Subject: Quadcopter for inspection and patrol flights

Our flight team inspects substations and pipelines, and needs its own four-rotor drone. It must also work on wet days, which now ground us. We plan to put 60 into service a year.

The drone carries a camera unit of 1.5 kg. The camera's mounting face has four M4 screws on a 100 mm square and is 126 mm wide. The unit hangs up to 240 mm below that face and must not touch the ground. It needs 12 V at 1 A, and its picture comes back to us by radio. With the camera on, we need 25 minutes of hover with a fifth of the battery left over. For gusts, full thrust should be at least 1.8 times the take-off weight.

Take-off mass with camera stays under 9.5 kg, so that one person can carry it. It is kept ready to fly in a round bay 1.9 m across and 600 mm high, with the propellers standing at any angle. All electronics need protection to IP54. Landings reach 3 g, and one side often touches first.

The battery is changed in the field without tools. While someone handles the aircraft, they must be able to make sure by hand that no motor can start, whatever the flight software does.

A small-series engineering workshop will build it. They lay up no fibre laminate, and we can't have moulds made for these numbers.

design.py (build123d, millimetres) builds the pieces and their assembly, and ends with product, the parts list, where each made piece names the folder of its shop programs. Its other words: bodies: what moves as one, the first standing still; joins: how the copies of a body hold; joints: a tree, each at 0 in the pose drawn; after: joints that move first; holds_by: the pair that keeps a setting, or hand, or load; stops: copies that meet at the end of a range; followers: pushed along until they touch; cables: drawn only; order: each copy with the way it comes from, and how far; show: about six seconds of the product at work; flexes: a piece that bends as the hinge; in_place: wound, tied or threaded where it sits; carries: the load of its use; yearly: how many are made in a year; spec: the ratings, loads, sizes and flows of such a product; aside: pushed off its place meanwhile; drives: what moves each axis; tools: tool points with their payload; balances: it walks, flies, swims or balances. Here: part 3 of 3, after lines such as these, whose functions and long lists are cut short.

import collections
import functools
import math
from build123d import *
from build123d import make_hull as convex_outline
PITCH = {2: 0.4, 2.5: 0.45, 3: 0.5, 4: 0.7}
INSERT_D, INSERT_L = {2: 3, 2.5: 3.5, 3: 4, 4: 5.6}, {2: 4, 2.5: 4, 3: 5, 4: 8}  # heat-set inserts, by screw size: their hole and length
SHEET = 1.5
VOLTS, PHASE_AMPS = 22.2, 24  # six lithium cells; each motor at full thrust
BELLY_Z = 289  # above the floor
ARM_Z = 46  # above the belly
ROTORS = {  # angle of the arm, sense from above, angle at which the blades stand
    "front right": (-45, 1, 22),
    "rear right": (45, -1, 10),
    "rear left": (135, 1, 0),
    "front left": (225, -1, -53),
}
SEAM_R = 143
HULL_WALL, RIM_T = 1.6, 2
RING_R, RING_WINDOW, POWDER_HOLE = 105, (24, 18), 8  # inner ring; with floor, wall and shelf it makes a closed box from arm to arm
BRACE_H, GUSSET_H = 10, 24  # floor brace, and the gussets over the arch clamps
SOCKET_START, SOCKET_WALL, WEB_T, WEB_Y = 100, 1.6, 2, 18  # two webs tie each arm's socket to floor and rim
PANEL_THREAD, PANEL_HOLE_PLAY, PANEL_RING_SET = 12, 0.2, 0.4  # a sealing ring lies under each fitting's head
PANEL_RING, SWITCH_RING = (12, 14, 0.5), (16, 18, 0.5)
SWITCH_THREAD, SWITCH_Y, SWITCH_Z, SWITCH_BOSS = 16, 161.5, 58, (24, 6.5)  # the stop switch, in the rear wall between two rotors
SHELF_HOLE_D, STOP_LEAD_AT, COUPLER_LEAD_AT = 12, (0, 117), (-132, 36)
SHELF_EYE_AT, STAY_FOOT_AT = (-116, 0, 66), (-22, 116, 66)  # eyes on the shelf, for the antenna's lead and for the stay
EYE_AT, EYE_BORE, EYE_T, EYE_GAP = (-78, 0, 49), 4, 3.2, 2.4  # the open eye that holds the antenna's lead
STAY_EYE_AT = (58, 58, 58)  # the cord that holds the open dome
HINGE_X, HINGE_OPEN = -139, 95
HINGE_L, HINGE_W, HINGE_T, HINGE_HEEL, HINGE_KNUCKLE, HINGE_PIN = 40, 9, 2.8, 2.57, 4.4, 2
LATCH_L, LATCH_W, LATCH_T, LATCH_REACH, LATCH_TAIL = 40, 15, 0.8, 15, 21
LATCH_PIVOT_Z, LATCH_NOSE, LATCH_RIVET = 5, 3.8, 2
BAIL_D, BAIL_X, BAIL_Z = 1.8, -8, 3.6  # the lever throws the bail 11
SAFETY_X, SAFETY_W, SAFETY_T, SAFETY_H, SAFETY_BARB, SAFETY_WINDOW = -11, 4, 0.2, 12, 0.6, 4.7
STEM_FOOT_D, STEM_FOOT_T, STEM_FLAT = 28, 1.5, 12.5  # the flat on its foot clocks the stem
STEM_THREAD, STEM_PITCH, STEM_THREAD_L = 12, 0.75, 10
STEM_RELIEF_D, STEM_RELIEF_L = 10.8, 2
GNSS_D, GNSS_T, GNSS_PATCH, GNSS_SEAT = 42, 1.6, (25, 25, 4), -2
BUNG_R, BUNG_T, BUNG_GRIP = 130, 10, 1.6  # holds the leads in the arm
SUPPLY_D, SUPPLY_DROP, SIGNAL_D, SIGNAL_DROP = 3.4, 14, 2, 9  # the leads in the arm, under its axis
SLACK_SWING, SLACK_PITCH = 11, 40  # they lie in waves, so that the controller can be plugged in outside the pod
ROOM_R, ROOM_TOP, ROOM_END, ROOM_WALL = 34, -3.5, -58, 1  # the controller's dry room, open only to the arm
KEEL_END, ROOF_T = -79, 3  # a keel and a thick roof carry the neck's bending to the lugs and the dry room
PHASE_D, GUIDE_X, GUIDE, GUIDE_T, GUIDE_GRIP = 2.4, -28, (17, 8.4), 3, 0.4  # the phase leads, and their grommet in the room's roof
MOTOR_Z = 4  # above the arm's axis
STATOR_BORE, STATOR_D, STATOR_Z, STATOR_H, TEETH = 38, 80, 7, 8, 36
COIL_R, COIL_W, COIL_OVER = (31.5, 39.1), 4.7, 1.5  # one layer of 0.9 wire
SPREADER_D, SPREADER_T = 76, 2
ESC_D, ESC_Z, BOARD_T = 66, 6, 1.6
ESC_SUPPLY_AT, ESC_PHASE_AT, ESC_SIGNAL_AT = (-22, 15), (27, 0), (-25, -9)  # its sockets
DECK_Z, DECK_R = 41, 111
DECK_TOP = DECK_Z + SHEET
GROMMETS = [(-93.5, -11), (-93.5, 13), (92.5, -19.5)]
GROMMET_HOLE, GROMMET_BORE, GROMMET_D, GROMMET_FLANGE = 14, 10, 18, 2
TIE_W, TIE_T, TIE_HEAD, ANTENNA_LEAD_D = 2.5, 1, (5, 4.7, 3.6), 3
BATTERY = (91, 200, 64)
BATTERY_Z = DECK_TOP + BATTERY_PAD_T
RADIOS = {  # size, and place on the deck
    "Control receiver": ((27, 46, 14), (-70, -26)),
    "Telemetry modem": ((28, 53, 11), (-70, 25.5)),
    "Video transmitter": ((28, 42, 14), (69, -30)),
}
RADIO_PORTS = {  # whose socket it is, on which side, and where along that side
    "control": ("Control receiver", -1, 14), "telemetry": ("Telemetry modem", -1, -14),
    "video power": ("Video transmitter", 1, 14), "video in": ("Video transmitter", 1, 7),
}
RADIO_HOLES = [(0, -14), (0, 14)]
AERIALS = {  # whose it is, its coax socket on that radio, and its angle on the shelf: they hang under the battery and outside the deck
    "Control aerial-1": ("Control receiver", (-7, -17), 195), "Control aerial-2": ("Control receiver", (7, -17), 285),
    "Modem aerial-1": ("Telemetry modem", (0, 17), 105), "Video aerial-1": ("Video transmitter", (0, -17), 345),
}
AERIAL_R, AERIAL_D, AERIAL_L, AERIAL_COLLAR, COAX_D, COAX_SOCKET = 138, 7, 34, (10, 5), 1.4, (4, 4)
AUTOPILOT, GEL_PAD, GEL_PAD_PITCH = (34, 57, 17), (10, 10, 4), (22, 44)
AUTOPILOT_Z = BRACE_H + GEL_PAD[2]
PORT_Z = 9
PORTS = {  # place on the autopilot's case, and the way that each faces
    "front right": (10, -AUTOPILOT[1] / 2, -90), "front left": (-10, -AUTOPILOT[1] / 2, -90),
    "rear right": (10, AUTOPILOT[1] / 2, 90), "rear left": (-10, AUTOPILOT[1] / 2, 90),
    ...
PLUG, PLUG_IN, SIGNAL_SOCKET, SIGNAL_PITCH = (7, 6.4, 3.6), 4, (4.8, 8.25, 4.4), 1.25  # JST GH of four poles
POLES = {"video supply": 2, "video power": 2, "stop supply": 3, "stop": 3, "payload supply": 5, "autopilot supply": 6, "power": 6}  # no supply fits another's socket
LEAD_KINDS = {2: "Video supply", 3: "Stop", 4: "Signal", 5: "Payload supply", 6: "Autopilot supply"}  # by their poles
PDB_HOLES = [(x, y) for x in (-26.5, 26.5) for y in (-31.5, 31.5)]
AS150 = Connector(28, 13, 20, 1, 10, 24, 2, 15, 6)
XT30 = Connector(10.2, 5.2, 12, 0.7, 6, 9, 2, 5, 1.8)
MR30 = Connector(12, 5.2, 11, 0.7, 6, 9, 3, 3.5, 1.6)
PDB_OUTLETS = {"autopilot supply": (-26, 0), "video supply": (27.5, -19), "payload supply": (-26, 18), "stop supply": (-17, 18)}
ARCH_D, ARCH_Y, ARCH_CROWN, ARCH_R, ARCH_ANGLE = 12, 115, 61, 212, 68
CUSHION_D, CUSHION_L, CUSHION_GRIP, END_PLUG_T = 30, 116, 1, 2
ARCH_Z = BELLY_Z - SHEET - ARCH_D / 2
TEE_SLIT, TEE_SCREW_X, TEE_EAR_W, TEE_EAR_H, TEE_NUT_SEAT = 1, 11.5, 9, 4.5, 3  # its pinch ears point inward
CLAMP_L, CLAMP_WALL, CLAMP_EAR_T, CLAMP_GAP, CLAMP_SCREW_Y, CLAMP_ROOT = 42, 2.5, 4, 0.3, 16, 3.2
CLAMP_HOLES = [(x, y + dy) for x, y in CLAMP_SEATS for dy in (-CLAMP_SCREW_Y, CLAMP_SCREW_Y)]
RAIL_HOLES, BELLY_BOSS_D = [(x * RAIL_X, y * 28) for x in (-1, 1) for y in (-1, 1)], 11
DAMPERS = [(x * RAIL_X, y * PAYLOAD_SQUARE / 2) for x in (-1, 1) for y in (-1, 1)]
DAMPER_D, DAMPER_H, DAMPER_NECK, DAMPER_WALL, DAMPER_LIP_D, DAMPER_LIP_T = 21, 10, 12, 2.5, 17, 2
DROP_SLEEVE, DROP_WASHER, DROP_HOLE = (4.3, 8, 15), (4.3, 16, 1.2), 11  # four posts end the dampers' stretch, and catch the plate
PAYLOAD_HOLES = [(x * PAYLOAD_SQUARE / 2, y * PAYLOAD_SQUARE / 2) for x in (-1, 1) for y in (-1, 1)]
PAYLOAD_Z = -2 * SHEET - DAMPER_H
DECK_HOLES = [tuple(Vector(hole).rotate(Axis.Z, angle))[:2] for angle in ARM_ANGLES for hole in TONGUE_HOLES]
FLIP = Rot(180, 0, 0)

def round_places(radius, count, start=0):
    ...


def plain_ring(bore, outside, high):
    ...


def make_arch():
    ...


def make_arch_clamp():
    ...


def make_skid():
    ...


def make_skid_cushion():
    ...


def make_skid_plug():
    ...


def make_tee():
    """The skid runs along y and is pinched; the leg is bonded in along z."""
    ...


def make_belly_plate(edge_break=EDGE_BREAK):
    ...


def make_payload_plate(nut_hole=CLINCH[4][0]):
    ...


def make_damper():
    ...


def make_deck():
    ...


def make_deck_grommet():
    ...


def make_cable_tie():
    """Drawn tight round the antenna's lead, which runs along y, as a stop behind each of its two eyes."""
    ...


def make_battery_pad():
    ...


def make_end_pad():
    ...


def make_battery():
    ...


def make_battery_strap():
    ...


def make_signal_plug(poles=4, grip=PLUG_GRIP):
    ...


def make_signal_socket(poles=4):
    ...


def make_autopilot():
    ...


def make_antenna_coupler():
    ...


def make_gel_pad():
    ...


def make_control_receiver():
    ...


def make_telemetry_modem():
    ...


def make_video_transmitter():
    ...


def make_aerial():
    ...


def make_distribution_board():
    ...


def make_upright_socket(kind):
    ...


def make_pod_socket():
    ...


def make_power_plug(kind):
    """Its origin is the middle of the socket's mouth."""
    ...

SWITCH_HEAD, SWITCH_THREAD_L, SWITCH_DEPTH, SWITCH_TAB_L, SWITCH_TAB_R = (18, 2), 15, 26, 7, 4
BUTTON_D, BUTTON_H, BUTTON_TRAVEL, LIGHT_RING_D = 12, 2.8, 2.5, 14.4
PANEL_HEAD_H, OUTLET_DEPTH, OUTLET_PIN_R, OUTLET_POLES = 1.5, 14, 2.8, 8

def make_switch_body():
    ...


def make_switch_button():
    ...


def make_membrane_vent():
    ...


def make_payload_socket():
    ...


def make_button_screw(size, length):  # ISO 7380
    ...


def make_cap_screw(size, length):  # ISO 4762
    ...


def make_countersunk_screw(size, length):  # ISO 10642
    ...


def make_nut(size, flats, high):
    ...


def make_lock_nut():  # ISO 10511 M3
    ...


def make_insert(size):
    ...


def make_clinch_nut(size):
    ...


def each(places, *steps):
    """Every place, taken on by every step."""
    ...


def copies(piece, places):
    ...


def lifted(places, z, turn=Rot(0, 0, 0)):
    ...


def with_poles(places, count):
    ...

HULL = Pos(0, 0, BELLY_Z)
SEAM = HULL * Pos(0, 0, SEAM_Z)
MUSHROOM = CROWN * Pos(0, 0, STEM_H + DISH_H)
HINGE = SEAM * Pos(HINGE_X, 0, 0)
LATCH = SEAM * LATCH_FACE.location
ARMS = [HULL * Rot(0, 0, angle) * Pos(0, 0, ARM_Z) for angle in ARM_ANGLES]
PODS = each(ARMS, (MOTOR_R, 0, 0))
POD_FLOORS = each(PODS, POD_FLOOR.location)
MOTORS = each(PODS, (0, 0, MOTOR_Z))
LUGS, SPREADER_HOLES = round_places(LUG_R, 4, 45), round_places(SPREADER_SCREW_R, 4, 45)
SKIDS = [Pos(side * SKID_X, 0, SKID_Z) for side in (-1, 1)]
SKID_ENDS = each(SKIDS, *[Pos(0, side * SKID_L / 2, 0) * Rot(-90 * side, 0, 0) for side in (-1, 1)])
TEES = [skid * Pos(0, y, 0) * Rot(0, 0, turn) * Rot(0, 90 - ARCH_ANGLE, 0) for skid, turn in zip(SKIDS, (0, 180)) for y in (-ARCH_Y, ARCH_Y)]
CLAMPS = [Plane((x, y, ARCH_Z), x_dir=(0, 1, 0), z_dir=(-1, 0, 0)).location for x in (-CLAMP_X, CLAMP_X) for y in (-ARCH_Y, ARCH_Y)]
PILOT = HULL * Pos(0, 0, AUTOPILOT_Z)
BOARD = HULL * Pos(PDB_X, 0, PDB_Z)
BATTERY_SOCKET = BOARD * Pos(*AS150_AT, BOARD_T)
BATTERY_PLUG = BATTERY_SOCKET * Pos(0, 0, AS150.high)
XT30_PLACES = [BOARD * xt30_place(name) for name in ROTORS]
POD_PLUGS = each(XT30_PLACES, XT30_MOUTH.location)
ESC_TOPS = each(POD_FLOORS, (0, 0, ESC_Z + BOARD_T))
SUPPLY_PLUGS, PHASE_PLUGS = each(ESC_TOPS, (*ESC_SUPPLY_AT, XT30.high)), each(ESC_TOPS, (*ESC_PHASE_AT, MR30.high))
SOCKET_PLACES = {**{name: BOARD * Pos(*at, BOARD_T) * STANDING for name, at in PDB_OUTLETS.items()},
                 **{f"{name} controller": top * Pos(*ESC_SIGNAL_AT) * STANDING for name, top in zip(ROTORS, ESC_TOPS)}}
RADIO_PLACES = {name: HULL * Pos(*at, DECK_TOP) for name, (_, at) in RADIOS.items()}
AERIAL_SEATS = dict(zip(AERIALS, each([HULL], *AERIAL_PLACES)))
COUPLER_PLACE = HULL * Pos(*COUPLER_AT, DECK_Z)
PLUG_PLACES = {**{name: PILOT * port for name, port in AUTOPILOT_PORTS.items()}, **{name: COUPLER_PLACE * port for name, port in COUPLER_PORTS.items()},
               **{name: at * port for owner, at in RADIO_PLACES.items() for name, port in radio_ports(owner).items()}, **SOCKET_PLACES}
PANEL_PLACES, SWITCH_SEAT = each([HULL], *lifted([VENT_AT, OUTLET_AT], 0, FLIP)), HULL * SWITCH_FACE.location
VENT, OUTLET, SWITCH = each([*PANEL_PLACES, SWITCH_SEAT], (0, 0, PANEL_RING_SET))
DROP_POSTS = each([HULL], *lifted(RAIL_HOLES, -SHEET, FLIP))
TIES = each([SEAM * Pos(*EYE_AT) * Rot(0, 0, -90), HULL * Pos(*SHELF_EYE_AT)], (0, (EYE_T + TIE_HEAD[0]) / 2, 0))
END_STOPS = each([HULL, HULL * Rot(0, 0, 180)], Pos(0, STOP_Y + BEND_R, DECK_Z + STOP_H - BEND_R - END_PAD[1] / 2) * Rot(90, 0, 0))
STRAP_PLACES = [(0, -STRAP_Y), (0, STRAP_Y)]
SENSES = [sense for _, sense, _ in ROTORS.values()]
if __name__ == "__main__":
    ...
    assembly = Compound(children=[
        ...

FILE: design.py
        *copies(make_upright_socket(XT30), each(ESC_TOPS, ESC_SUPPLY_AT)),  # Controller socket
        *copies(make_power_plug(XT30), SUPPLY_PLUGS),  # Controller plug
        *copies(make_upright_socket(MR30), each(ESC_TOPS, ESC_PHASE_AT)),  # Phase socket
        *copies(make_power_plug(MR30), PHASE_PLUGS),  # Phase plug
        *copies(make_insert(2.5), each(POD_FLOORS, *lifted(SPREADER_HOLES, SPREADER_T, FLIP))),  # Spreader insert
        *copies(make_countersunk_screw(2.5, 6), each(POD_FLOORS, *lifted(SPREADER_HOLES, 0, FLIP))),  # Spreader screw
        HULL * Pos(0, 0, -SHEET) * make_belly_plate(),  # Belly plate-1
        *copies(make_insert(4), each([HULL], *lifted(CLAMP_HOLES + RAIL_HOLES, 0, FLIP))),  # Belly insert
        *copies(plain_ring(*DROP_SLEEVE), DROP_POSTS),  # Drop sleeve
        *copies(plain_ring(*DROP_WASHER), each(DROP_POSTS, (0, 0, DROP_SLEEVE[2]))),  # Drop washer
        *copies(make_button_screw(4, 25), each(DROP_POSTS, (0, 0, DROP_SLEEVE[2] + DROP_WASHER[2]))),  # Belly screw
        *copies(make_arch(), lifted([(0, -ARCH_Y), (0, ARCH_Y)], ARCH_Z)),  # Arch
        *copies(make_arch_clamp(), CLAMPS),  # Arch clamp
        *copies(make_button_screw(4, 12), each([HULL], *lifted(CLAMP_HOLES, -SHEET - CLAMP_GAP - CLAMP_EAR_T, FLIP))),  # Clamp screw
        *copies(make_skid(), each(SKIDS, Rot(90, 0, 0))),  # Skid
        *copies(make_tee(), TEES),  # Tee
        *copies(make_cap_screw(3, 12), each(TEES, (TEE_SCREW_X, 0, TEE_EAR_H))),  # Tee screw
        *copies(make_lock_nut(), each(TEES, Pos(TEE_SCREW_X, 0, -TEE_NUT_SEAT) * FLIP)),  # Tee nut
        *copies(make_skid_cushion(), each(SKID_ENDS, (0, 0, END_PLUG_T - CUSHION_L))),  # Skid cushion
        *copies(make_skid_plug(), SKID_ENDS),  # Skid plug
        *copies(make_damper(), each([HULL], *lifted(DAMPERS, -SHEET - DAMPER_H / 2))),  # Damper
        HULL * Pos(0, 0, PAYLOAD_Z) * make_payload_plate(),  # Payload plate-1
        *copies(make_clinch_nut(4), each([HULL], *lifted(PAYLOAD_HOLES, PAYLOAD_Z + SHEET))),  # Payload nut
        VENT * make_membrane_vent(),  # Membrane vent-1
        SWITCH * make_switch_body(),  # Arming switch-1
        SWITCH * make_switch_button(),  # Arming button-1
        SWITCH_SEAT * plain_ring(*SWITCH_RING),  # Arming ring-1
        SWITCH_SEAT * Pos(0, 0, -SWITCH_BOSS[1]) * FLIP * make_nut(SWITCH_THREAD, 18, 3),  # Arming nut-1
        OUTLET * make_payload_socket(),  # Payload socket-1
        *copies(plain_ring(*PANEL_RING), PANEL_PLACES),  # Panel ring
        *copies(make_nut(PANEL_THREAD, 14, 3), each(PANEL_PLACES, Pos(0, 0, -HULL_WALL) * FLIP)),  # Panel nut
        *copies(make_gel_pad(), each([HULL * Pos(0, 0, BRACE_H)], *GridLocations(*GEL_PAD_PITCH, 2, 2).locations)),  # Gel pad
        PILOT * make_autopilot(),  # Autopilot-1
        *copies(make_signal_plug(2), with_poles(PLUG_PLACES, 2).values()),  # Video supply plug
        *copies(make_signal_plug(3), with_poles(PLUG_PLACES, 3).values()),  # Stop plug
        *copies(make_signal_plug(4), with_poles(PLUG_PLACES, 4).values()),  # Signal plug
        *copies(make_signal_plug(5), with_poles(PLUG_PLACES, 5).values()),  # Payload supply plug
        *copies(make_signal_plug(6), with_poles(PLUG_PLACES, 6).values()),  # Autopilot supply plug
        BOARD * make_distribution_board(),  # Distribution board-1
        *copies(make_insert(3), each([BOARD], *lifted(PDB_HOLES, 0))),  # Board insert
        *copies(make_button_screw(3, 6), each([BOARD], *lifted(PDB_HOLES, BOARD_T))),  # Board screw
        BATTERY_SOCKET * make_upright_socket(AS150),  # Battery socket-1
        BATTERY_PLUG * make_power_plug(AS150),  # Battery plug-1
        *copies(make_pod_socket(), XT30_PLACES),  # Pod socket
        *copies(make_power_plug(XT30), POD_PLUGS),  # Pod plug
        *copies(make_signal_socket(2), with_poles(SOCKET_PLACES, 2).values()),  # Video supply socket
        *copies(make_signal_socket(3), with_poles(SOCKET_PLACES, 3).values()),  # Stop socket
        *copies(make_signal_socket(4), with_poles(SOCKET_PLACES, 4).values()),  # Signal socket
        *copies(make_signal_socket(5), with_poles(SOCKET_PLACES, 5).values()),  # Payload supply socket
        *copies(make_signal_socket(6), with_poles(SOCKET_PLACES, 6).values()),  # Autopilot supply socket
        HULL * Pos(0, 0, DECK_Z) * make_deck(),  # Deck-1
        *copies(make_button_screw(3, 6), each([HULL], *lifted(DECK_HOLES, DECK_TOP))),  # Deck screw
        *copies(make_deck_grommet(), each([HULL], *lifted(GROMMETS, DECK_TOP))),  # Deck grommet
        *copies(make_cable_tie(), TIES),  # Cable tie
        RADIO_PLACES["Control receiver"] * make_control_receiver(),  # Control receiver-1
        RADIO_PLACES["Telemetry modem"] * make_telemetry_modem(),  # Telemetry modem-1
        RADIO_PLACES["Video transmitter"] * make_video_transmitter(),  # Video transmitter-1
        *copies(make_button_screw(3, 6), each(RADIO_PLACES.values(), *lifted(RADIO_HOLES, -SHEET, FLIP))),  # Radio screw
        *copies(make_aerial(), [AERIAL_SEATS["Control aerial-1"], AERIAL_SEATS["Control aerial-2"]]),  # Control aerial
        AERIAL_SEATS["Modem aerial-1"] * make_aerial(),  # Modem aerial-1
        AERIAL_SEATS["Video aerial-1"] * make_aerial(),  # Video aerial-1
        COUPLER_PLACE * make_antenna_coupler(),  # Antenna coupler-1
        *copies(make_battery_pad(), each([HULL], *lifted(STRAP_PLACES, DECK_TOP))),  # Battery pad
        *copies(make_end_pad(), END_STOPS),  # End pad
        HULL * Pos(0, 0, BATTERY_Z) * make_battery(),  # Battery-1
        *copies(make_battery_strap(), each([HULL], *lifted(STRAP_PLACES, BATTERY_Z))),  # Battery strap
    ])


# ---------------------------------------------------------------- cables

def spot(place, x=0, y=0, z=0):
    return (place * Pos(x, y, z)).position


def way(place, x, y, z):
    return [round(v, 5) for v in spot(place, x, y, z) - spot(place)]


def lead(d, colour, corners, on_dome=0, sheath="rubber"):
    """A cable in straight runs from corner to corner, bent to 3.3 diameters; its first corners may ride on the dome."""
    runs = [(b - a).normalized() for a, b in zip(corners, corners[1:])]
    body = lambda k: "dome" if k < on_dome else "frame"
    through = [[body(0), corners[0], runs[0]]]
    for k, (a, b) in enumerate(zip(runs, runs[1:]), 1):
        back = max(3.3 * d * math.tan(math.radians(a.get_angle(b)) / 2), 1.5)
        through += [[body(k), corners[k] - a * back, a], [body(k), corners[k] + b * back, b]]
    through.append(["frame", corners[-1], runs[-1]])
    return {"d": d, "finish": f"{colour} {sheath}", "through": [[name, list(at), list(to)] for name, at, to in through]}


def plug_run(name, out):
    """From the back of a signal plug, straight out so far."""
    return [spot(PLUG_PLACES[name], PLUG[0] - PLUG_IN), spot(PLUG_PLACES[name], PLUG[0] - PLUG_IN + out)]


def pod_cables(k, name):
    """What runs to one pod: its supply pair and its signal lead, and the three phase leads inside it."""
    arm, pod, cables = ARMS[k], PODS[k], []
    right, rear = (1 if spot(pod).X > 0 else -1), (1 if spot(pod).Y > 0 else -1)
    waves = lambda y, z: [spot(arm, BUNG_R + BUNG_T + 10 + n * SLACK_PITCH, y + SLACK_SWING * swing, z) for n, swing in enumerate((0, 1, -1, 1, -1, 1, -1, 1))]
    for colour, side in (("red", -1), ("black", 1)):
        v = side * XT30.pitch / 2
        start = spot(POD_PLUGS[k], 0, v, XT30.grip)
        if right > 0:
            inside = [start, start + Vector(0, rear * 7, 0), spot(arm, SOCKET_START - 2, v, 4 - SUPPLY_DROP), spot(arm, BUNG_R - 5, v, -SUPPLY_DROP)]
        else:
            turn = spot(arm, 94, v, -SUPPLY_DROP)
            inside = [start, Vector(start.X, turn.Y, start.Z), Vector(start.X - 35, turn.Y, turn.Z), turn]
        cables.append(lead(SUPPLY_D, colour, [*inside, *waves(v, -SUPPLY_DROP), spot(pod, KEEL_END - 6, v + 6, -SUPPLY_DROP), spot(pod, ROOM_END, v + 6, -10),
                                              *[spot(SUPPLY_PLUGS[k], 0, v, XT30.grip + up) for up in (12, 0)]]))
    cables.append(lead(SIGNAL_D, "white", [*plug_run(name, 9), spot(HULL, right * 36, rear * 48, ARM_Z - SIGNAL_DROP), spot(arm, 84, 0, -SIGNAL_DROP),
                                           *waves(0, -SIGNAL_DROP), spot(pod, KEEL_END - 6, -4, -SIGNAL_DROP), spot(pod, ROOM_END, -6, -SIGNAL_DROP),
                                           *plug_run(f"{name} controller", 22)[::-1]]))
    coil = MOTOR_Z + STATOR_Z - COIL_OVER
    for colour, side in (("yellow", -1), ("black", 0), ("orange", 1)):  # a loop of 100 under the grommet reaches the controller outside the pod
        v = side * MR30.pitch
        loop = [spot(pod, x, v, z) for x, z in ((4, ROOM_TOP - PHASE_D), (4, -28), (GUIDE_X, -28), (GUIDE_X, MOTOR_Z), (-COIL_R[0], coil))]
        cables.append(lead(PHASE_D, colour, [*[spot(PHASE_PLUGS[k], 0, v, MR30.grip + up) for up in (0, 8)], *loop]))
    return cables

def hull_cables():
    cables, low, slot, hull = [], AUTOPILOT_Z + PORT_Z, DECK_Z - 8, lambda *places: [spot(HULL, *at) for at in places]
    at_height = lambda point, z: Vector(point.X, point.Y, BELLY_Z + z)
    for colour, side, y, z in (("red", 1, 72, 50), ("black", -1, 80, 57)):
        start, end = spot(HULL, BATTERY[0] / 2, y, BATTERY_Z + z), spot(BATTERY_PLUG, 0, side * AS150.pitch / 2, AS150.grip)
        cables.append(lead(5.5, colour, [start, Vector(end.X, start.Y, start.Z), Vector(end.X, end.Y, start.Z), end]))
    (start, out), (end, over) = plug_run("power", 7), plug_run("autopilot supply", 8)
    cables.append(lead(2, "red", [start, out, Vector(out.X, out.Y + 5, over.Z), over, end]))
    # radios, each through its grommet in the deck, and their aerials
    for name, port in (("control", "receiver"), ("telemetry", "modem")):
        start, out = plug_run(name, 8)
        cables.append(lead(2, "white", [start, out, at_height(out, slot), *plug_run(port, 20)[::-1]]))
    start, out = plug_run("video power", 7)
    cables.append(lead(2, "red", [start, out, at_height(out, DECK_Z - GROMMET_FLANGE), *plug_run("video supply", 3)[::-1]]))
    for aerial, (owner, at, _) in AERIALS.items():
        start, end = spot(RADIO_PLACES[owner], *at, RADIOS[owner][0][2] + COAX_SOCKET[1]), spot(AERIAL_SEATS[aerial], 0, 0, AERIAL_COLLAR[1])
        past = abs(end.Y) > BATTERY[1] / 2  # over an arm's socket, and round the battery's corner
        z, corner = (80, hull((-54, math.copysign(106, end.Y), 80))) if past else (66, [])
        cables.append(lead(COAX_D, "grey", [start, at_height(start, z), *corner, at_height(end, z), end]))
    # payload socket, supply and control
    pins = [spot(OUTLET, *at, -OUTLET_DEPTH) for at in round_places(OUTLET_PIN_R, 4, -45)]
    start, out = plug_run("video in", 7)
    cables.append(lead(2, "yellow", [pins[0], at_height(pins[0], DECK_Z - 3), *hull((30, 62, DECK_Z - 3), (48, 46, slot - 1), (92, 26, slot - 1)), at_height(out, slot - 1), out, start]))
    cables.append(lead(2, "red", [pins[1], at_height(pins[1], DECK_Z - 4), *hull((14, 44, DECK_Z - 4)), *plug_run("payload supply", 10)[::-1]]))
    cables.append(lead(2, "white", [pins[2], at_height(pins[2], low), *plug_run("payload", 12)[::-1]]))
    # stop switch: from the distribution board, and on to the autopilot's output rail
    for colour, side, inside in (("red", 1, [*hull((28, 52, 14), (30, 38, 30)), *plug_run("stop supply", 12)[::-1]]),
                                 ("orange", -1, [*hull((-34, 52, low)), *plug_run("stop", 14)[::-1]])):
        x, y = side * SWITCH_TAB_R, STOP_LEAD_AT[1]
        cables.append(lead(2, colour, [spot(SWITCH, x, 0, -SWITCH_DEPTH - SWITCH_TAB_L), *hull((x, y, SWITCH_Z), (x, y, low - 3), (2 * x, RING_R - 8, low - 3)), *inside]))
    # antenna: down the stem, through the dome's eye, in a loop for the hinge, through the shelf's eye to the coupler, and on under the shelf
    eye_z, (x, _, z), (end, _) = EYE_AT[2], SHELF_EYE_AT, plug_run("antenna", 0)
    loop = [spot(SEAM, -94, 0, eye_z), spot(SEAM, -100, -10, 25), spot(SEAM, -98, -55, 8), spot(SEAM, -102, -55, -16), spot(HULL, x, -20, z)]
    cables.append(lead(ANTENNA_LEAD_D, "black", [spot(MUSHROOM, 0, 0, GNSS_SEAT - 2), spot(SEAM, 0, 0, eye_z), spot(TIES[0]), *loop, spot(TIES[1]), at_height(end, z), end], 4))
    start, out = plug_run("antenna extension", 8)
    down = hull((*COUPLER_LEAD_AT, low), (-RING_R - 10, 0, low))
    cables.append(lead(2, "black", [start, out, Vector(down[0].X, down[0].Y, out.Z), *down, plug_run("satellite", 0)[0]]))
    # The stay, a braided cord from the dome's eye to the shelf's, is knotted to come taut just before the hinge meets its stop.
    slack = [spot(SEAM, *at) for at in ((10, -2, 19), (-35, 15, 17), (-30, 80, 17), (-8, 110, 12))]
    cables.append(lead(1.5, "white", [*[spot(SEAM * Pos(x, 0, 0), *STAY_EYE_AT) for x in (0, -12)], *slack,
                                      *[spot(HULL * Pos(x, 0, 0), *STAY_FOOT_AT) for x in (14, 0)]], 2, "nylon cord"))
    return cables


# ---------------------------------------------------------------- product

def named(name, count, k=0):
    """The copies of a piece in the k-th set of so many."""
    return [f"{name}-{k * count + n + 1}" for n in range(count)]


def put(names, source=None, travel=30):
    names = [names] if isinstance(names, str) else names
    return {"put": names, "from": list(source), "travel": travel} if source else {"put": names}


def group(name, steps, source, travel):
    return [{"group": name, "steps": steps}, put(f"@{name}", source, travel)]


def joined(names, other, how):
    return [[name, other, how] for name in names]


def made(folder, material, finish):
    return {"folder": folder, "material": material, "finish": finish}


def bought(name, material, finish, grams, **more):
    return {"bought": name, "material": material, "finish": finish, "grams": grams, **more}


def thread(male, d, pitch, start, end):
    return {"male": male, "d": d, "pitch": pitch, "from": list(start), "to": list(end)}


ABOVE, BELOW = (0, 0, 1), (0, 0, -1)
PROPELLERS = [f"Propeller {'CCW' if sense > 0 else 'CW'}-{k // 2 + 1}" for k, sense in enumerate(SENSES)]
OFF_LATCH, SWUNG_UP, UNDER_RIM = way(LATCH, 0, 0, 1), [0, 0, SEAM_R], [[0, 0, 6], [15, 0, 0], [0, 0, 60]]
DOME_COPIES = ["Dome-1", "Hinge dome leaf-1", *named("Hinge insert", 2, 1), *named("Hinge screw", 2, 1), "Catch plate-1", *named("Latch insert", 2, 1),
               *named("Latch screw", 2, 1), "Antenna stem-1", "Stem O-ring-1", "Stem nut-1", "Antenna dish-1", "Antenna cap-1", "Satellite receiver-1", "Cable tie-1"]


def rotor_copies(k):
    return [*[f"{name}-{k + 1}" for name in ("Rotor cover", "Magnet ring", "Rotor shaft", "Rotor spacer", "Circlip", "Rain cover", "Propeller plate")],
            PROPELLERS[k], *named("Bearing inner ring", 2, k), *named("Rain cover screw", 3, k), *named("Propeller screw", 4, k)]


def connector(name, kind):
    """The copy of the signal plug or socket at that place."""
    count, places = POLES.get(name, 4), PLUG_PLACES if kind == "plug" else SOCKET_PLACES
    return f"{LEAD_KINDS[count]} {kind}-{list(with_poles(places, count)).index(name) + 1}"


def plug_host(name):
    if name in SOCKET_PLACES:
        return connector(name, "socket")
    if name in RADIO_PORTS:
        return f"{RADIO_PORTS[name][0]}-1"
    return "Autopilot-1" if name in PORTS else "Antenna coupler-1"


def arm_joins(k):
    one = lambda name: f"{name}-{k + 1}"
    return [*joined([one("Arm"), one("Arm tongue")], "Hull-1", "glue"), *joined([one("Pod"), one("Arm tongue")], one("Arm"), "glue"),
            [one("Arm bung"), one("Arm"), "press"], [one("Arm lock insert"), "Hull-1", "press"], *joined(named("Deck nut", 2, k), one("Arm tongue"), "press"),
            *joined([*named("Lug insert", 4, k), *named("Spreader insert", 4, k), one("Lead grommet")], one("Pod"), "press"),
            *joined(named("Bearing outer ring", 2, k), one("Motor base"), "press"),
            *joined([*named("Bearing inner ring", 2, k), one("Rotor cover")], one("Rotor shaft"), "press"),
            [one("Stator core"), one("Motor base"), "glue"], [one("Magnet ring"), one("Rotor cover"), "glue"], [one("Circlip"), one("Rotor shaft"), "snap"],
            [one("Gap pad"), one("Heat spreader"), "glue"], [one("Pod socket"), "Distribution board-1", "solder"],
            *joined([one("Controller socket"), one("Phase socket"), one("Signal socket")], one("Speed controller"), "solder"),
            *[[one(f"{name} plug"), one(f"{name} socket"), "press"] for name in ("Pod", "Controller", "Phase")]]


def arm_steps(k):
    one, out, under = (lambda name: f"{name}-{k + 1}"), way(ARMS[k], 1, 0, 0), way(POD_FLOORS[k], 0, 0, -1)
    pod = [put(one("Pod")), put(named("Spreader insert", 4, k), under, 15), put(named("Lug insert", 4, k), ABOVE, 40)]
    arm = [put(one("Arm")), put(one("Arm bung"), way(ARMS[k], -1, 0, 0), 45)]
    tongue = [put(one("Arm tongue")), put(named("Deck nut", 2, k), BELOW, 10)]
    return [*group(f"arm {k + 1}", arm, out, 110), put(one("Arm lock screw"), ABOVE, 45),
            {"group": f"tongue {k + 1}", "steps": tongue}, {"put": [f"@tongue {k + 1}"], "path": [way(ARMS[k], -30, 0, 0), [0, 0, 70]]},
            *group(f"pod {k + 1}", pod, out, 70)]


def drive_steps(k):
    one, over, under = (lambda name: f"{name}-{k + 1}"), way(POD_FLOORS[k], 0, 0, 1), way(POD_FLOORS[k], 0, 0, -1)
    lower, upper = ([f"Bearing {ring} ring-{2 * k + n}" for ring in ("outer", "inner")] for n in (1, 2))
    bell = [put(one("Rotor cover")), put(one("Magnet ring"), BELOW), put(one("Rotor shaft"), ABOVE, 40), put(one("Rotor spacer"), BELOW)]
    # No pressing force passes the balls: a tubular anvil backs the upper inner ring through the empty lower seat while the bell goes in.
    # The lower bearing follows under a sleeve that bears on both its rings, with the motor plate's ends and the shaft's top in the nest.
    motor = [put(one("Motor base")), put(upper, ABOVE, 15), put([one("Stator core"), one("Stator windings")], ABOVE), *group(f"bell {k + 1}", bell, ABOVE, 35),
             put(one("Motor plate"), BELOW, 10), put(named("Motor screw", 4, k), BELOW, 15), put(lower, BELOW, 15), put(one("Circlip"), BELOW, 10)]
    board = [put(one("Speed controller")), put([one("Controller socket"), one("Phase socket"), one("Signal socket")], over, 10)]
    controller = [put(one("Heat spreader")), put(one("Gap pad"), over, 10), *group(f"board {k + 1}", board, over, 15), put(named("Controller screw", 3, k), over, 15),
                  put([one("Controller plug"), one("Phase plug")], over, 10), *plug_steps([f"{list(ROTORS)[k]} controller"])]
    return [put(one("Lead grommet"), ABOVE, 40), *group(f"motor {k + 1}", motor, ABOVE, 40), put(named("Lug screw", 4, k), ABOVE, 45),
            put(one("Spreader O-ring"), under, 10), *group(f"controller {k + 1}", controller, under, 40), put(named("Spreader screw", 4, k), under, 15),
            put(one("Rain cover"), ABOVE), put(named("Rain cover screw", 3, k), ABOVE, 20)]


def skid_steps(k):
    """The skid goes onto both legs with its tees still loose on it, and so clocks them while their bond cures."""
    ends = (2 * k + 1, 2 * k + 2)
    skid = [put(f"Skid-{k + 1}"), *[put(f"Tee-{n}", way(SKID_ENDS[n - 1], 0, 0, 1), 160) for n in ends]]
    steps = group(f"skid {k + 1}", skid, way(TEES[2 * k], 0, 0, -1), 35)
    for n in ends:
        tee, end = TEES[n - 1], SKID_ENDS[n - 1]
        steps += [put(f"Tee nut-{n}", way(tee, 0, 0, -1), 6), put(f"Tee screw-{n}", way(tee, 0, 0, 1), 15),
                  put(f"Skid plug-{n}", way(end, 0, 0, 1), 20), put(f"Skid cushion-{n}", way(end, 0, 0, 1), 130)]
    return steps


def dome_steps():
    return [put("Dome-1"), put(named("Hinge insert", 2, 1), BELOW, 15), put(named("Latch insert", 2, 1), OFF_LATCH, 15),
            put("Catch plate-1", OFF_LATCH, 15), put(named("Latch screw", 2, 1), OFF_LATCH, 15),
            put("Stem O-ring-1", ABOVE, 10), put("Antenna stem-1", ABOVE), put("Stem nut-1", BELOW, 80),
            put("Antenna dish-1", ABOVE, 15), put("Satellite receiver-1", ABOVE, 15), put("Antenna cap-1", ABOVE, 15),
            put(["Hinge hull leaf-1", "Hinge dome leaf-1"], BELOW, 20),
            {**put(named("Hinge screw", 2, 1), BELOW, 10), "aside": {"Hinge hull leaf-1": [-HINGE_W, 0, -HINGE_T]}}]  # the leaf is swung open, not shifted


def plug_steps(names):
    return [put(connector(name, "plug"), way(PLUG_PLACES[name], 1, 0, 0), 6) for name in names]


PA12, ALU, SHEET_ALU, WHITE, BLACK = "PA12", "aluminium 6061-T6", "aluminium 5052-H32", "white paint", "black anodised"
MOTOR_KIT = "frameless brushless outrunner motor 8108, 36 slots 42 poles, N42SH, 0.2 mm laminations, 8 turns a tooth in delta, 180 KV, 22.2 V 500 W, 25 A peak"
STOP_HINGE, TOGGLE = "brass lid hinge 40 x 9 with a stop at 95 degrees, for M2", "toggle latch 40 x 15 with safety catch, wire bail, zinc steel, 200 N"
PUSH_BUTTON = "panel push button 16 mm, latching, flush, 3 A, lit 24 V"
RADIO_THREADS = [thread(False, 3, 0.5, (x, y, 0), (x, y, 6)) for x, y in RADIO_HOLES]
OUTLET_SOCKETS = [connector(name, "socket") for name in PDB_OUTLETS]
panel_thread = lambda length: [thread(True, PANEL_THREAD, 0.75, (0, 0, 0), (0, 0, -length))]
stainless = lambda name: {"bought": name, "material": "stainless steel A2", "finish": "stainless steel"}
blackened = lambda name: {"bought": name, "material": "stainless steel A2", "finish": "blackened stainless steel"}
panel_nut = bought("panel nut M12 x 0.75", "nickel brass", "nickel", 1.1, threads=[thread(False, PANEL_THREAD, 0.75, (0, 0, 0), (0, 0, 3))])
LEVER_OPEN, BAIL_OPEN, SAFETY_OPEN = 135, 155, 7  # the bail turns against the lever by as much as the lever opens, and lifts off the hook

product = {
    "name": "All-weather industrial quadcopter",
    "yearly": 60,
    "pieces": {
        "Hull": made("hull", PA12, WHITE),
        "Dome": made("dome", PA12, WHITE),
        "Pod": made("pod", PA12, WHITE),
        "Arm": made("arm", ALU, WHITE),
        "Arm tongue": made("arm_tongue", ALU, BLACK),
        "Antenna stem": {**made("antenna_stem", ALU, WHITE),
                         "threads": [thread(True, STEM_THREAD, STEM_PITCH, (0, 0, -STEM_FOOT_T - STEM_RELIEF_L), (0, 0, -STEM_FOOT_T - STEM_THREAD_L))]},
        "Arm bung": made("arm_bung", "foam", "black foam"),
        "Antenna dish": made("antenna_dish", PA12, WHITE),
        "Antenna cap": made("antenna_cap", PA12, WHITE),
        "Motor plate": made("motor_plate", ALU, BLACK),
        "Motor base": made("motor_base", ALU, BLACK),
        "Lead grommet": made("lead_grommet", "silicone", "black rubber"),
        "Rotor cover": made("rotor_cover", ALU, BLACK),
        "Rotor shaft": made("rotor_shaft", "stainless steel 303", "stainless steel"),
        "Rotor spacer": made("rotor_spacer", "stainless steel 304", "stainless steel"),
        "Rain cover": made("rain_cover", PA12, "black plastic"),
        "Propeller plate": made("propeller_plate", ALU, BLACK),
        "Heat spreader": made("heat_spreader", ALU, BLACK),
        "Gap pad": made("gap_pad", "silicone", "#8fa3b8 rubber"),
        "Speed controller": made("speed_controller", "FR4", "green"),
        "Distribution board": made("distribution_board", "FR4", "green"),
        "Deck": made("deck", SHEET_ALU, BLACK),
        "Battery pad": made("battery_pad", "foam", "black foam"),
        "End pad": made("end_pad", "foam", "black foam"),
        "Belly plate": made("belly_plate", ALU, BLACK),
        "Payload plate": made("payload_plate", ALU, BLACK),
        "Arch": made("arch", "aluminium 7075-T6", BLACK),
        "Arch clamp": made("arch_clamp", ALU, BLACK),
        "Skid": made("skid", ALU, BLACK),
        "Tee": made("tee", PA12, "black plastic"),
        "Skid cushion": made("skid_cushion", "foam", "black foam"),
        "Stator core": bought(MOTOR_KIT, "electrical steel", "dark grey steel", 103),
        "Stator windings": bought(MOTOR_KIT, "copper", "copper", 48),
        "Magnet ring": bought(MOTOR_KIT, "steel and neodymium", "blackened steel", 50),
        "Bearing outer ring": {"bought": "BEARING 6800", "finish": "stainless steel"},
        "Bearing inner ring": {"bought": "BEARING 6800", "finish": "stainless steel"},
        "Circlip": bought("shaft circlip DIN 471 10 x 1, groove 9.6 x 1.1", "stainless spring steel", "stainless steel", 0.43),
        "Propeller CCW": bought("carbon propeller 24 x 10 in, anticlockwise", "carbon fibre on a foam core", "#16161a plastic", 70),
        "Propeller CW": bought("carbon propeller 24 x 10 in, clockwise", "carbon fibre on a foam core", "#16161a plastic", 70),
        "Battery": bought("lithium polymer battery pack 6S 22.2 V 22 Ah 15C, with protection board and thermistor", "lithium polymer", "#30343c plastic", 2180),
        "Battery strap": bought("hook-and-loop battery strap 20 x 400", "fabric", "black fabric", 6, flexible=True),
        "Battery socket": bought("AS150U connector, male, for a board, 70 A, 140 A peak", "nylon and brass", "black plastic", 17),
        "Battery plug": bought("AS150U anti-spark connector, female, for leads, 70 A, 140 A peak", "nylon and brass", "black plastic", 20),
        "Pod socket": bought("XT30PW connector, female, for a board, 30 A", "nylon and brass", "yellow plastic", 1.2),
        "Pod plug": bought("XT30U connector, male, for leads, 30 A", "nylon and brass", "yellow plastic", 1),
        "Controller socket": bought("XT30UPB connector, male, for a board, 30 A", "nylon and brass", "yellow plastic", 1.1),
        "Controller plug": bought("XT30U connector, female, for leads, 30 A", "nylon and brass", "yellow plastic", 1),
        "Phase socket": bought("MR30PB connector, three poles, female, for a board, 30 A", "nylon and brass", "yellow plastic", 1.4),
        "Phase plug": bought("MR30 connector, three poles, male, for leads, 30 A", "nylon and brass", "yellow plastic", 1.3),
        **{f"{kind} socket": bought(f"JST GH socket BM{count:02d}B, top entry, for a board", "nylon and brass", "white plastic", 0.2) for count, kind in LEAD_KINDS.items()},
        **{f"{kind} plug": bought(f"JST GH plug, {count} poles, keyed, with latch", "nylon", "white plastic", 0.2) for count, kind in LEAD_KINDS.items()},
        "Antenna coupler": bought("JST GH coupler, two sockets of 4 poles, self-adhesive", "nylon and brass", "white plastic", 1),
        "Autopilot": bought("autopilot with gyroscopes, accelerometers, compass, barometer, failsafe co-processor and separate output rail, 5 V 2 W", "aluminium and plastic", "dark grey plastic", 40),
        "Satellite receiver": bought("GNSS receiver module with patch antenna and compass, 5 V 0.3 W", "FR4 and ceramic", "#2a5a3a plastic", 16),
        "Control receiver": bought("radio control receiver 2.4 GHz for two aerials, 5 V 0.5 W", "plastic", "black plastic", 11, threads=RADIO_THREADS),
        "Telemetry modem": bought("telemetry radio modem 900 MHz, 5 V 1 W", "plastic", "#2a2c38 plastic", 23, threads=RADIO_THREADS),
        "Video transmitter": bought("video transmitter 1.4 GHz, 12 V 4 W", "aluminium", "grey anodised", 35, threads=RADIO_THREADS),
        "Control aerial": bought("stub aerial 2.4 GHz on a coax lead", "plastic and copper", "black plastic", 3),
        "Modem aerial": bought("helical stub aerial 900 MHz on a coax lead", "plastic and copper", "black plastic", 5),
        "Video aerial": bought("helical stub aerial 1.4 GHz on a coax lead", "plastic and copper", "black plastic", 5),
        "Gel pad": bought("self-adhesive damping foam pad 10 x 10 x 4", "foam", "grey foam", 0.2),
        "Damper": bought("gimbal damper ball 21 x 10, for 12 mm holes, 500 g hanging", "silicone rubber", "black rubber", 3),
        "Skid plug": bought("ribbed rubber end plug for tube 10 x 1", "rubber EPDM", "black rubber", 0.8),
        "Dome seal": bought("extra soft silicone sponge cord 4 mm, joined to a ring of 248", "silicone foam", "grey rubber", 4),
        "Stem O-ring": {"bought": "ORING 19x1.5", "material": "rubber EPDM"},
        "Spreader O-ring": {"bought": "ORING 70x1.5", "material": "rubber EPDM"},
        "Hinge hull leaf": bought(STOP_HINGE, "brass", "brass", 9.7),
        "Hinge dome leaf": bought(STOP_HINGE, "brass", "brass", 9.1),
        "Latch base": bought(TOGGLE, "zinc steel", "zinc steel", 2),
        "Latch safety": bought(TOGGLE, "stainless spring steel", "stainless steel", 0.1, flexible=True),
        "Latch lever": bought(TOGGLE, "zinc steel", "zinc steel", 2.7),
        "Latch bail": bought(TOGGLE, "zinc steel", "zinc steel", 1.3),
        "Catch plate": bought("hooked catch plate 15 x 10 with slots, for a wire bail, zinc steel, 250 N", "zinc steel", "zinc steel", 1.1),
        "Arming switch": bought(PUSH_BUTTON, "stainless steel 304", "stainless steel", 13.7, threads=[thread(True, SWITCH_THREAD, 1, (0, 0, 0), (0, 0, -SWITCH_THREAD_L))]),
        "Arming button": bought(PUSH_BUTTON, "stainless steel 304", "stainless steel", 2.3),
        "Arming nut": bought("panel nut M16 x 1", "nickel brass", "nickel", 2.4, threads=[thread(False, SWITCH_THREAD, 1, (0, 0, 0), (0, 0, 3))]),
        "Arming ring": bought("flat rubber ring 16 x 18 x 0.5", "rubber EPDM", "black rubber", 0.03),
        "Membrane vent": bought("PTFE membrane vent M12 x 0.75, IP67", "PA6", "light grey plastic", 2, threads=panel_thread(8)),
        "Payload socket": bought("circular panel socket 12 mm, female, 8 poles, 2 A, IP67", "nickel brass", "nickel", 7, threads=panel_thread(10)),
        "Panel nut": panel_nut,
        "Panel ring": bought("flat rubber ring 12 x 14 x 0.5", "rubber EPDM", "black rubber", 0.03),
        "Deck grommet": bought("rubber grommet for a 14 mm hole, 14 x 10, 1.5 mm panel", "rubber", "black rubber", 1.06, flexible=True),
        "Cable tie": bought("cable tie 2.5 x 100, nylon, 80 N", "pa66", "natural white nylon", 0.3, flexible=True),
        "Drop sleeve": bought("aluminium round spacer M4 x 15, plain, outside 8", "aluminium", "plain aluminium", 1.45),
        "Drop washer": bought("large or penny washer M4, 16 x 1.2, zinc steel", "mild steel", "zinc steel", 1.76),
        "Stem nut": panel_nut,
        "Tee nut": stainless("ISO10511 M3"),
        "Payload nut": {"bought": "CLINCH M4"},
        "Deck nut": {"bought": "CLINCH M3"},
        "Hinge insert": {"bought": "INSERT M2x4"},
        **{name: {"bought": "INSERT M2.5x4"} for name in ("Latch insert", "Spreader insert")},
        **{name: {"bought": "INSERT M3x5"} for name in ("Lug insert", "Board insert", "Arm lock insert")},
        "Belly insert": bought("knurled heat-set insert M4 x 8, for a hole of 5.6", "brass", "brass", 0.9, threads=[thread(False, 4, PITCH[4], (0, 0, 0), (0, 0, -INSERT_L[4]))]),
        "Hinge screw": stainless("ISO10642 M2x6"),
        "Latch screw": stainless("ISO7045 M2.5x5"),
        **{name: stainless("ISO7380 M3x8") for name in ("Arm lock screw", "Lug screw")},
        "Motor screw": stainless("ISO7380 M4x10"),
        "Controller screw": stainless("ISO7380 M3x5"),
        **{name: stainless("ISO7380 M3x6") for name in ("Board screw", "Deck screw", "Radio screw")},
        "Rain cover screw": blackened("ISO4762 M2x8"),
        "Propeller screw": blackened("ISO7380 M3x25"),
        "Spreader screw": blackened("ISO10642 M2.5x6"),
        "Belly screw": blackened("ISO7380 M4x25"),
        "Clamp screw": stainless("ISO7380 M4x12"),
        "Tee screw": blackened("ISO4762 M3x12"),
    },
    "bodies": {
        "frame": ["Hull-1"],
        **{f"{name} rotor": rotor_copies(k) for k, name in enumerate(ROTORS)},
        "dome": DOME_COPIES,
        "latch safety": ["Latch safety-1"],
        "latch lever": ["Latch lever-1"],
        "latch bail": ["Latch bail-1"],
        "arming button": ["Arming button-1"],
    },
    # "press" stands also for: the knurled inserts, which are melted in; the clinch nuts, which the sheet flows into; the plugs, which hold by their
    # contacts or latch; and the bearings, a light fit in the base and a push fit on the shaft, so that bell and bearings can be changed
    # "glue" is epoxy at arms, tongues, tees, stator and magnet ring, silicone at the dome's seal and the aerials, and the pads' and the coupler's own tape.
    # Every screw and plain nut is set with a threadlocker that is safe on plastics; no join says so
    "joins": [
        *[join for k in range(4) for join in arm_joins(k)],
        *joined(named("Belly insert", 12) + named("Board insert", 4) + named("Hinge insert", 2) + named("Latch insert", 2), "Hull-1", "press"),
        *joined(named("Hinge insert", 2, 1) + named("Latch insert", 2, 1), "Dome-1", "press"),
        *joined(["Antenna stem-1", "Antenna cap-1", "Satellite receiver-1"], "Antenna dish-1", "glue"),
        *joined(named("Payload nut", 4), "Payload plate-1", "press"),
        *[[damper, plate, "snap"] for damper in named("Damper", 4) for plate in ("Belly plate-1", "Payload plate-1")],
        *[[f"Tee-{t + 1}", tube, how] for t in range(4) for tube, how in ((f"Arch-{t % 2 + 1}", "glue"), (f"Skid-{t // 2 + 1}", "clamp"))],
        *[[f"{name}-{n + 1}", f"Skid-{n // 2 + 1}", "press"] for name in ("Skid cushion", "Skid plug") for n in range(4)],
        *[[pad, other, "glue"] for pad in named("Gel pad", 4) for other in ("Hull-1", "Autopilot-1")],
        *joined(named("Battery pad", 2) + named("End pad", 2), "Deck-1", "glue"), *joined(named("Deck grommet", 3), "Deck-1", "snap"),
        *joined(named("Battery strap", 2), "Battery-1", "tie"),
        *joined(["Dome seal-1", "Antenna coupler-1", *AERIALS], "Hull-1", "glue"),
        *[[connector(name, "plug"), plug_host(name), "press"] for name in PLUG_PLACES],
        *joined(["Battery socket-1", *OUTLET_SOCKETS], "Distribution board-1", "solder"), ["Battery plug-1", "Battery socket-1", "press"],
    ],
    "joints": [
        *[{"name": name, "type": "hinge", "on": "frame", "moves": f"{name} rotor", "at": spot(motor), "axis": [0, 0, sense]}
          for name, motor, sense in zip(ROTORS, MOTORS, SENSES)],
        {"name": "safety", "type": "hinge", "on": "frame", "moves": "latch safety", "at": spot(LATCH, SAFETY_X - SAFETY_T / 2, 0, LATCH_T + SAFETY_T),
         "axis": way(LATCH, 0, -1, 0), "range": [0, SAFETY_OPEN], "flexes": "Latch safety-1"},
        {"name": "latch", "type": "hinge", "on": "frame", "moves": "latch lever", "at": spot(LATCH, 0, 0, LATCH_PIVOT_Z), "axis": way(LATCH, 0, 1, 0),
         "range": [0, LEVER_OPEN], "holds_by": ["Latch safety-1", "Latch lever-1"], "after": {"safety": SAFETY_OPEN}},
        {"name": "bail", "type": "hinge", "on": "latch lever", "moves": "latch bail", "at": spot(LATCH, BAIL_X, 0, BAIL_Z), "axis": way(LATCH, 0, -1, 0),
         "range": [0, BAIL_OPEN]},
        {"name": "dome", "type": "hinge", "on": "frame", "moves": "dome", "at": spot(HINGE), "axis": [0, -1, 0], "range": [0, HINGE_OPEN],
         "after": {"latch": LEVER_OPEN}},
        {"name": "arming", "type": "slide", "on": "frame", "moves": "arming button", "at": spot(SWITCH), "axis": way(SWITCH, 0, 0, -1), "range": [0, BUTTON_TRAVEL],
         "holds_by": ["Arming button-1", "Arming switch-1"]},
    ],
    "followers": [{"joint": "bail", "between": ["Latch bail-1", "Catch plate-1", *named("Latch screw", 2, 1), "Hull-1"], "toward": -1}],
    "stops": [{"joint": "latch", "at": 0, "between": ["Latch lever-1", "Latch base-1"]},
              {"joint": "dome", "at": 0, "between": ["Dome-1", "Hull-1"]},
              {"joint": "dome", "at": HINGE_OPEN, "between": ["Hinge dome leaf-1", "Hinge hull leaf-1"]}],
    # Full thrust, 41 N a rotor and twice the weight, takes 3,350 rpm (20,100 degrees a second), 1.24 N m and up to 24 A at 22 V.
    "drives": [{"joint": name, "by": [f"Stator core-{k + 1}", f"Magnet ring-{k + 1}"], "rated": 0.7, "peak": 1.24, "speed": 20100, "brake": False}
               for k, name in enumerate(ROTORS)],
    "tools": [{"on": "Payload plate-1", "at": spot(HULL, 0, 0, PAYLOAD_Z), "payload_kg": 1.5}],
    "balances": True,
    "carries": [{"on": ["Deck-1"], "newtons": 65}, {"on": ["Payload plate-1"], "newtons": 45},
                {"on": named("Motor base", 4), "newtons": 75}],  # battery, payload and pods in a landing of 3 g
    # 22.2 V, 33 A in hover and 100 A for seconds at full thrust: battery with its protection board, 10 AWG pair, AS150U (the main isolator), shunt on the distribution board.
    #   Each pod: fuse of 30 A, XT30, 14 AWG pair through the arm, XT30, speed controller, which reads its own shunt and holds the current to 24 A,
    #   MR30, three 16 AWG phase leads to the stator. No brake, no encoder.
    # 5 V, 2 A: converter on the distribution board, fused; a six-pole lead takes it to the autopilot with the current and voltage readings.
    #   From the autopilot: control receiver, telemetry modem, and satellite receiver with compass (a coupler at the hinge, a loop, and up the stem).
    # 12 V, 2 A: converter on the distribution board, fused; video transmitter (two poles) and payload socket (five).
    # Stop, 22.2 V, 0.1 A: fuse of 0.5 A, the latching arming switch, whose ring is lit while it is in, the autopilot's output rail, and one core of each
    #   arm's signal lead. It is the only supply of the controllers' gate drivers: with the switch out no bridge conducts, whatever the autopilot does.
    #   The switch starts no rotor: the pilot arms by radio, standing clear. The motor cut by radio goes through the failsafe co-processor, which
    #   also ends the pulses of a hung autopilot; without pulses each speed controller opens its bridge.
    "cables": [*[cable for k, name in enumerate(ROTORS) for cable in pod_cables(k, name)], *hull_cables()],
    "order": [
        put("Hull-1"),
        put(named("Belly insert", 12), BELOW, 15),
        put(named("Board insert", 4) + named("Arm lock insert", 4) + named("Hinge insert", 2), ABOVE, 90),
        put(named("Latch insert", 2), OFF_LATCH, 15),
        *[step for k in range(4) for step in arm_steps(k)],
        put(named("Panel ring", 2), BELOW), put(["Membrane vent-1", "Payload socket-1"], BELOW), put(named("Panel nut", 2), ABOVE, 110),
        put("Arming ring-1", way(SWITCH, 0, 0, 1), 10), put(["Arming switch-1", "Arming button-1"], way(SWITCH, 0, 0, 1), 40),
        {"put": ["Arming nut-1"], "path": [way(SWITCH, 0, 0, -45), [0, 0, 60]]},
        *[{"put": [name], "path": [[0, 0, AERIAL_L + 2], way(seat, -28, 0, 0), [0, 0, 60]]} for name, seat in AERIAL_SEATS.items()],
        *[{"put": [name], "path": UNDER_RIM} for name in ("Antenna coupler-1", connector("antenna extension", "plug"))],
        *group("payload mount", [put("Payload plate-1"), put(named("Payload nut", 4), ABOVE, 10), put(named("Damper", 4), ABOVE, 10), put("Belly plate-1", ABOVE, 10)], BELOW, 20),
        put(named("Drop sleeve", 4), BELOW, 20), put(named("Drop washer", 4), BELOW, 10), put(named("Belly screw", 4), BELOW, 30),
        put(named("Arch", 2), BELOW, 40), put(named("Arch clamp", 4), BELOW), put(named("Clamp screw", 8), BELOW),
        *skid_steps(0), *skid_steps(1),
        *[step for k in range(4) for step in drive_steps(k)],
        put(named("Gel pad", 4), ABOVE, 100), put("Autopilot-1", ABOVE, 100), *plug_steps(PORTS),
        *group("distribution", [put("Distribution board-1"), put(["Battery socket-1", *named("Pod socket", 4), *OUTLET_SOCKETS], ABOVE, 10)], ABOVE, 100),
        put(named("Board screw", 4), ABOVE, 100), *plug_steps(PDB_OUTLETS),
        *[{"put": [f"Pod plug-{n}"], "path": [way(place, 0, 0, XT30.reach + 1), [-25, 0, 0], [0, 0, 80]]} for n, place in enumerate(POD_PLUGS, 1)],
        *group("deck", [put("Deck-1"), put(named("Deck grommet", 3), ABOVE, 10), put([f"{name}-1" for name in RADIOS] + named("Battery pad", 2), ABOVE), put(named("Radio screw", 6), BELOW, 15),
                        *[put(f"End pad-{n}", way(stop, 0, 0, 1), 10) for n, stop in enumerate(END_STOPS, 1)], *plug_steps(RADIO_PORTS),
                        {"put": named("Battery strap", 2), "in_place": "threaded"}], ABOVE, 80),
        put(named("Deck screw", 8), ABOVE, 70),
        {**put("Battery-1", ABOVE, 80), "aside": {strap: [0, 0, 2 * SEAM_R] for strap in named("Battery strap", 2)}},  # the straps lie open, not lifted
        put("Battery plug-1", ABOVE, 70),
        put("Dome seal-1", ABOVE, 20),
        *group("dome", dome_steps(), ABOVE, 60),
        {**put(named("Hinge screw", 2), ABOVE, 20), "aside": {copy: SWUNG_UP for copy in DOME_COPIES}},  # the dome is swung open, not lifted
        {"put": [connector("antenna", "plug")], "path": UNDER_RIM, "aside": {copy: SWUNG_UP for copy in DOME_COPIES}},
        {"put": named("Cable tie", 2), "in_place": "tied"},  # both in the open, at the dome's eye and the shelf's
        {"put": ["Latch base-1", "Latch safety-1", "Latch lever-1", "Latch bail-1"], "path": [way(LATCH, 2, 0, 0), way(LATCH, 0, 0, 20)]},
        {**put(named("Latch screw", 2), OFF_LATCH, 20), "aside": {"Latch lever-1": way(LATCH, 26, 0, 12)}},  # the lever is swung open, not shifted
        put(PROPELLERS, ABOVE), put(named("Propeller plate", 4), ABOVE), put(named("Propeller screw", 16), ABOVE),
    ],
    "show": [
        {"move": {"arming": BUTTON_TRAVEL}, "seconds": 0.5},
        {"move": {name: 360 for name in ROTORS}, "seconds": 1.5},
        {"move": {name: 3600 for name in ROTORS}, "seconds": 4, "steady": True},
    ],
    "spec": {
        "grams": 5900,
        "volts": VOLTS, "watts": 2100,
        "ip": 54,  # of hull, antenna and the controllers' rooms; the motors, varnished, stand in the cooling air
        "loads": [{"on": f"Motor base-{k + 1}", "newtons": 41, "way": [0, 0, 1], "at": spot(MOTORS[k])} for k in range(4)],  # full thrust
    },
}
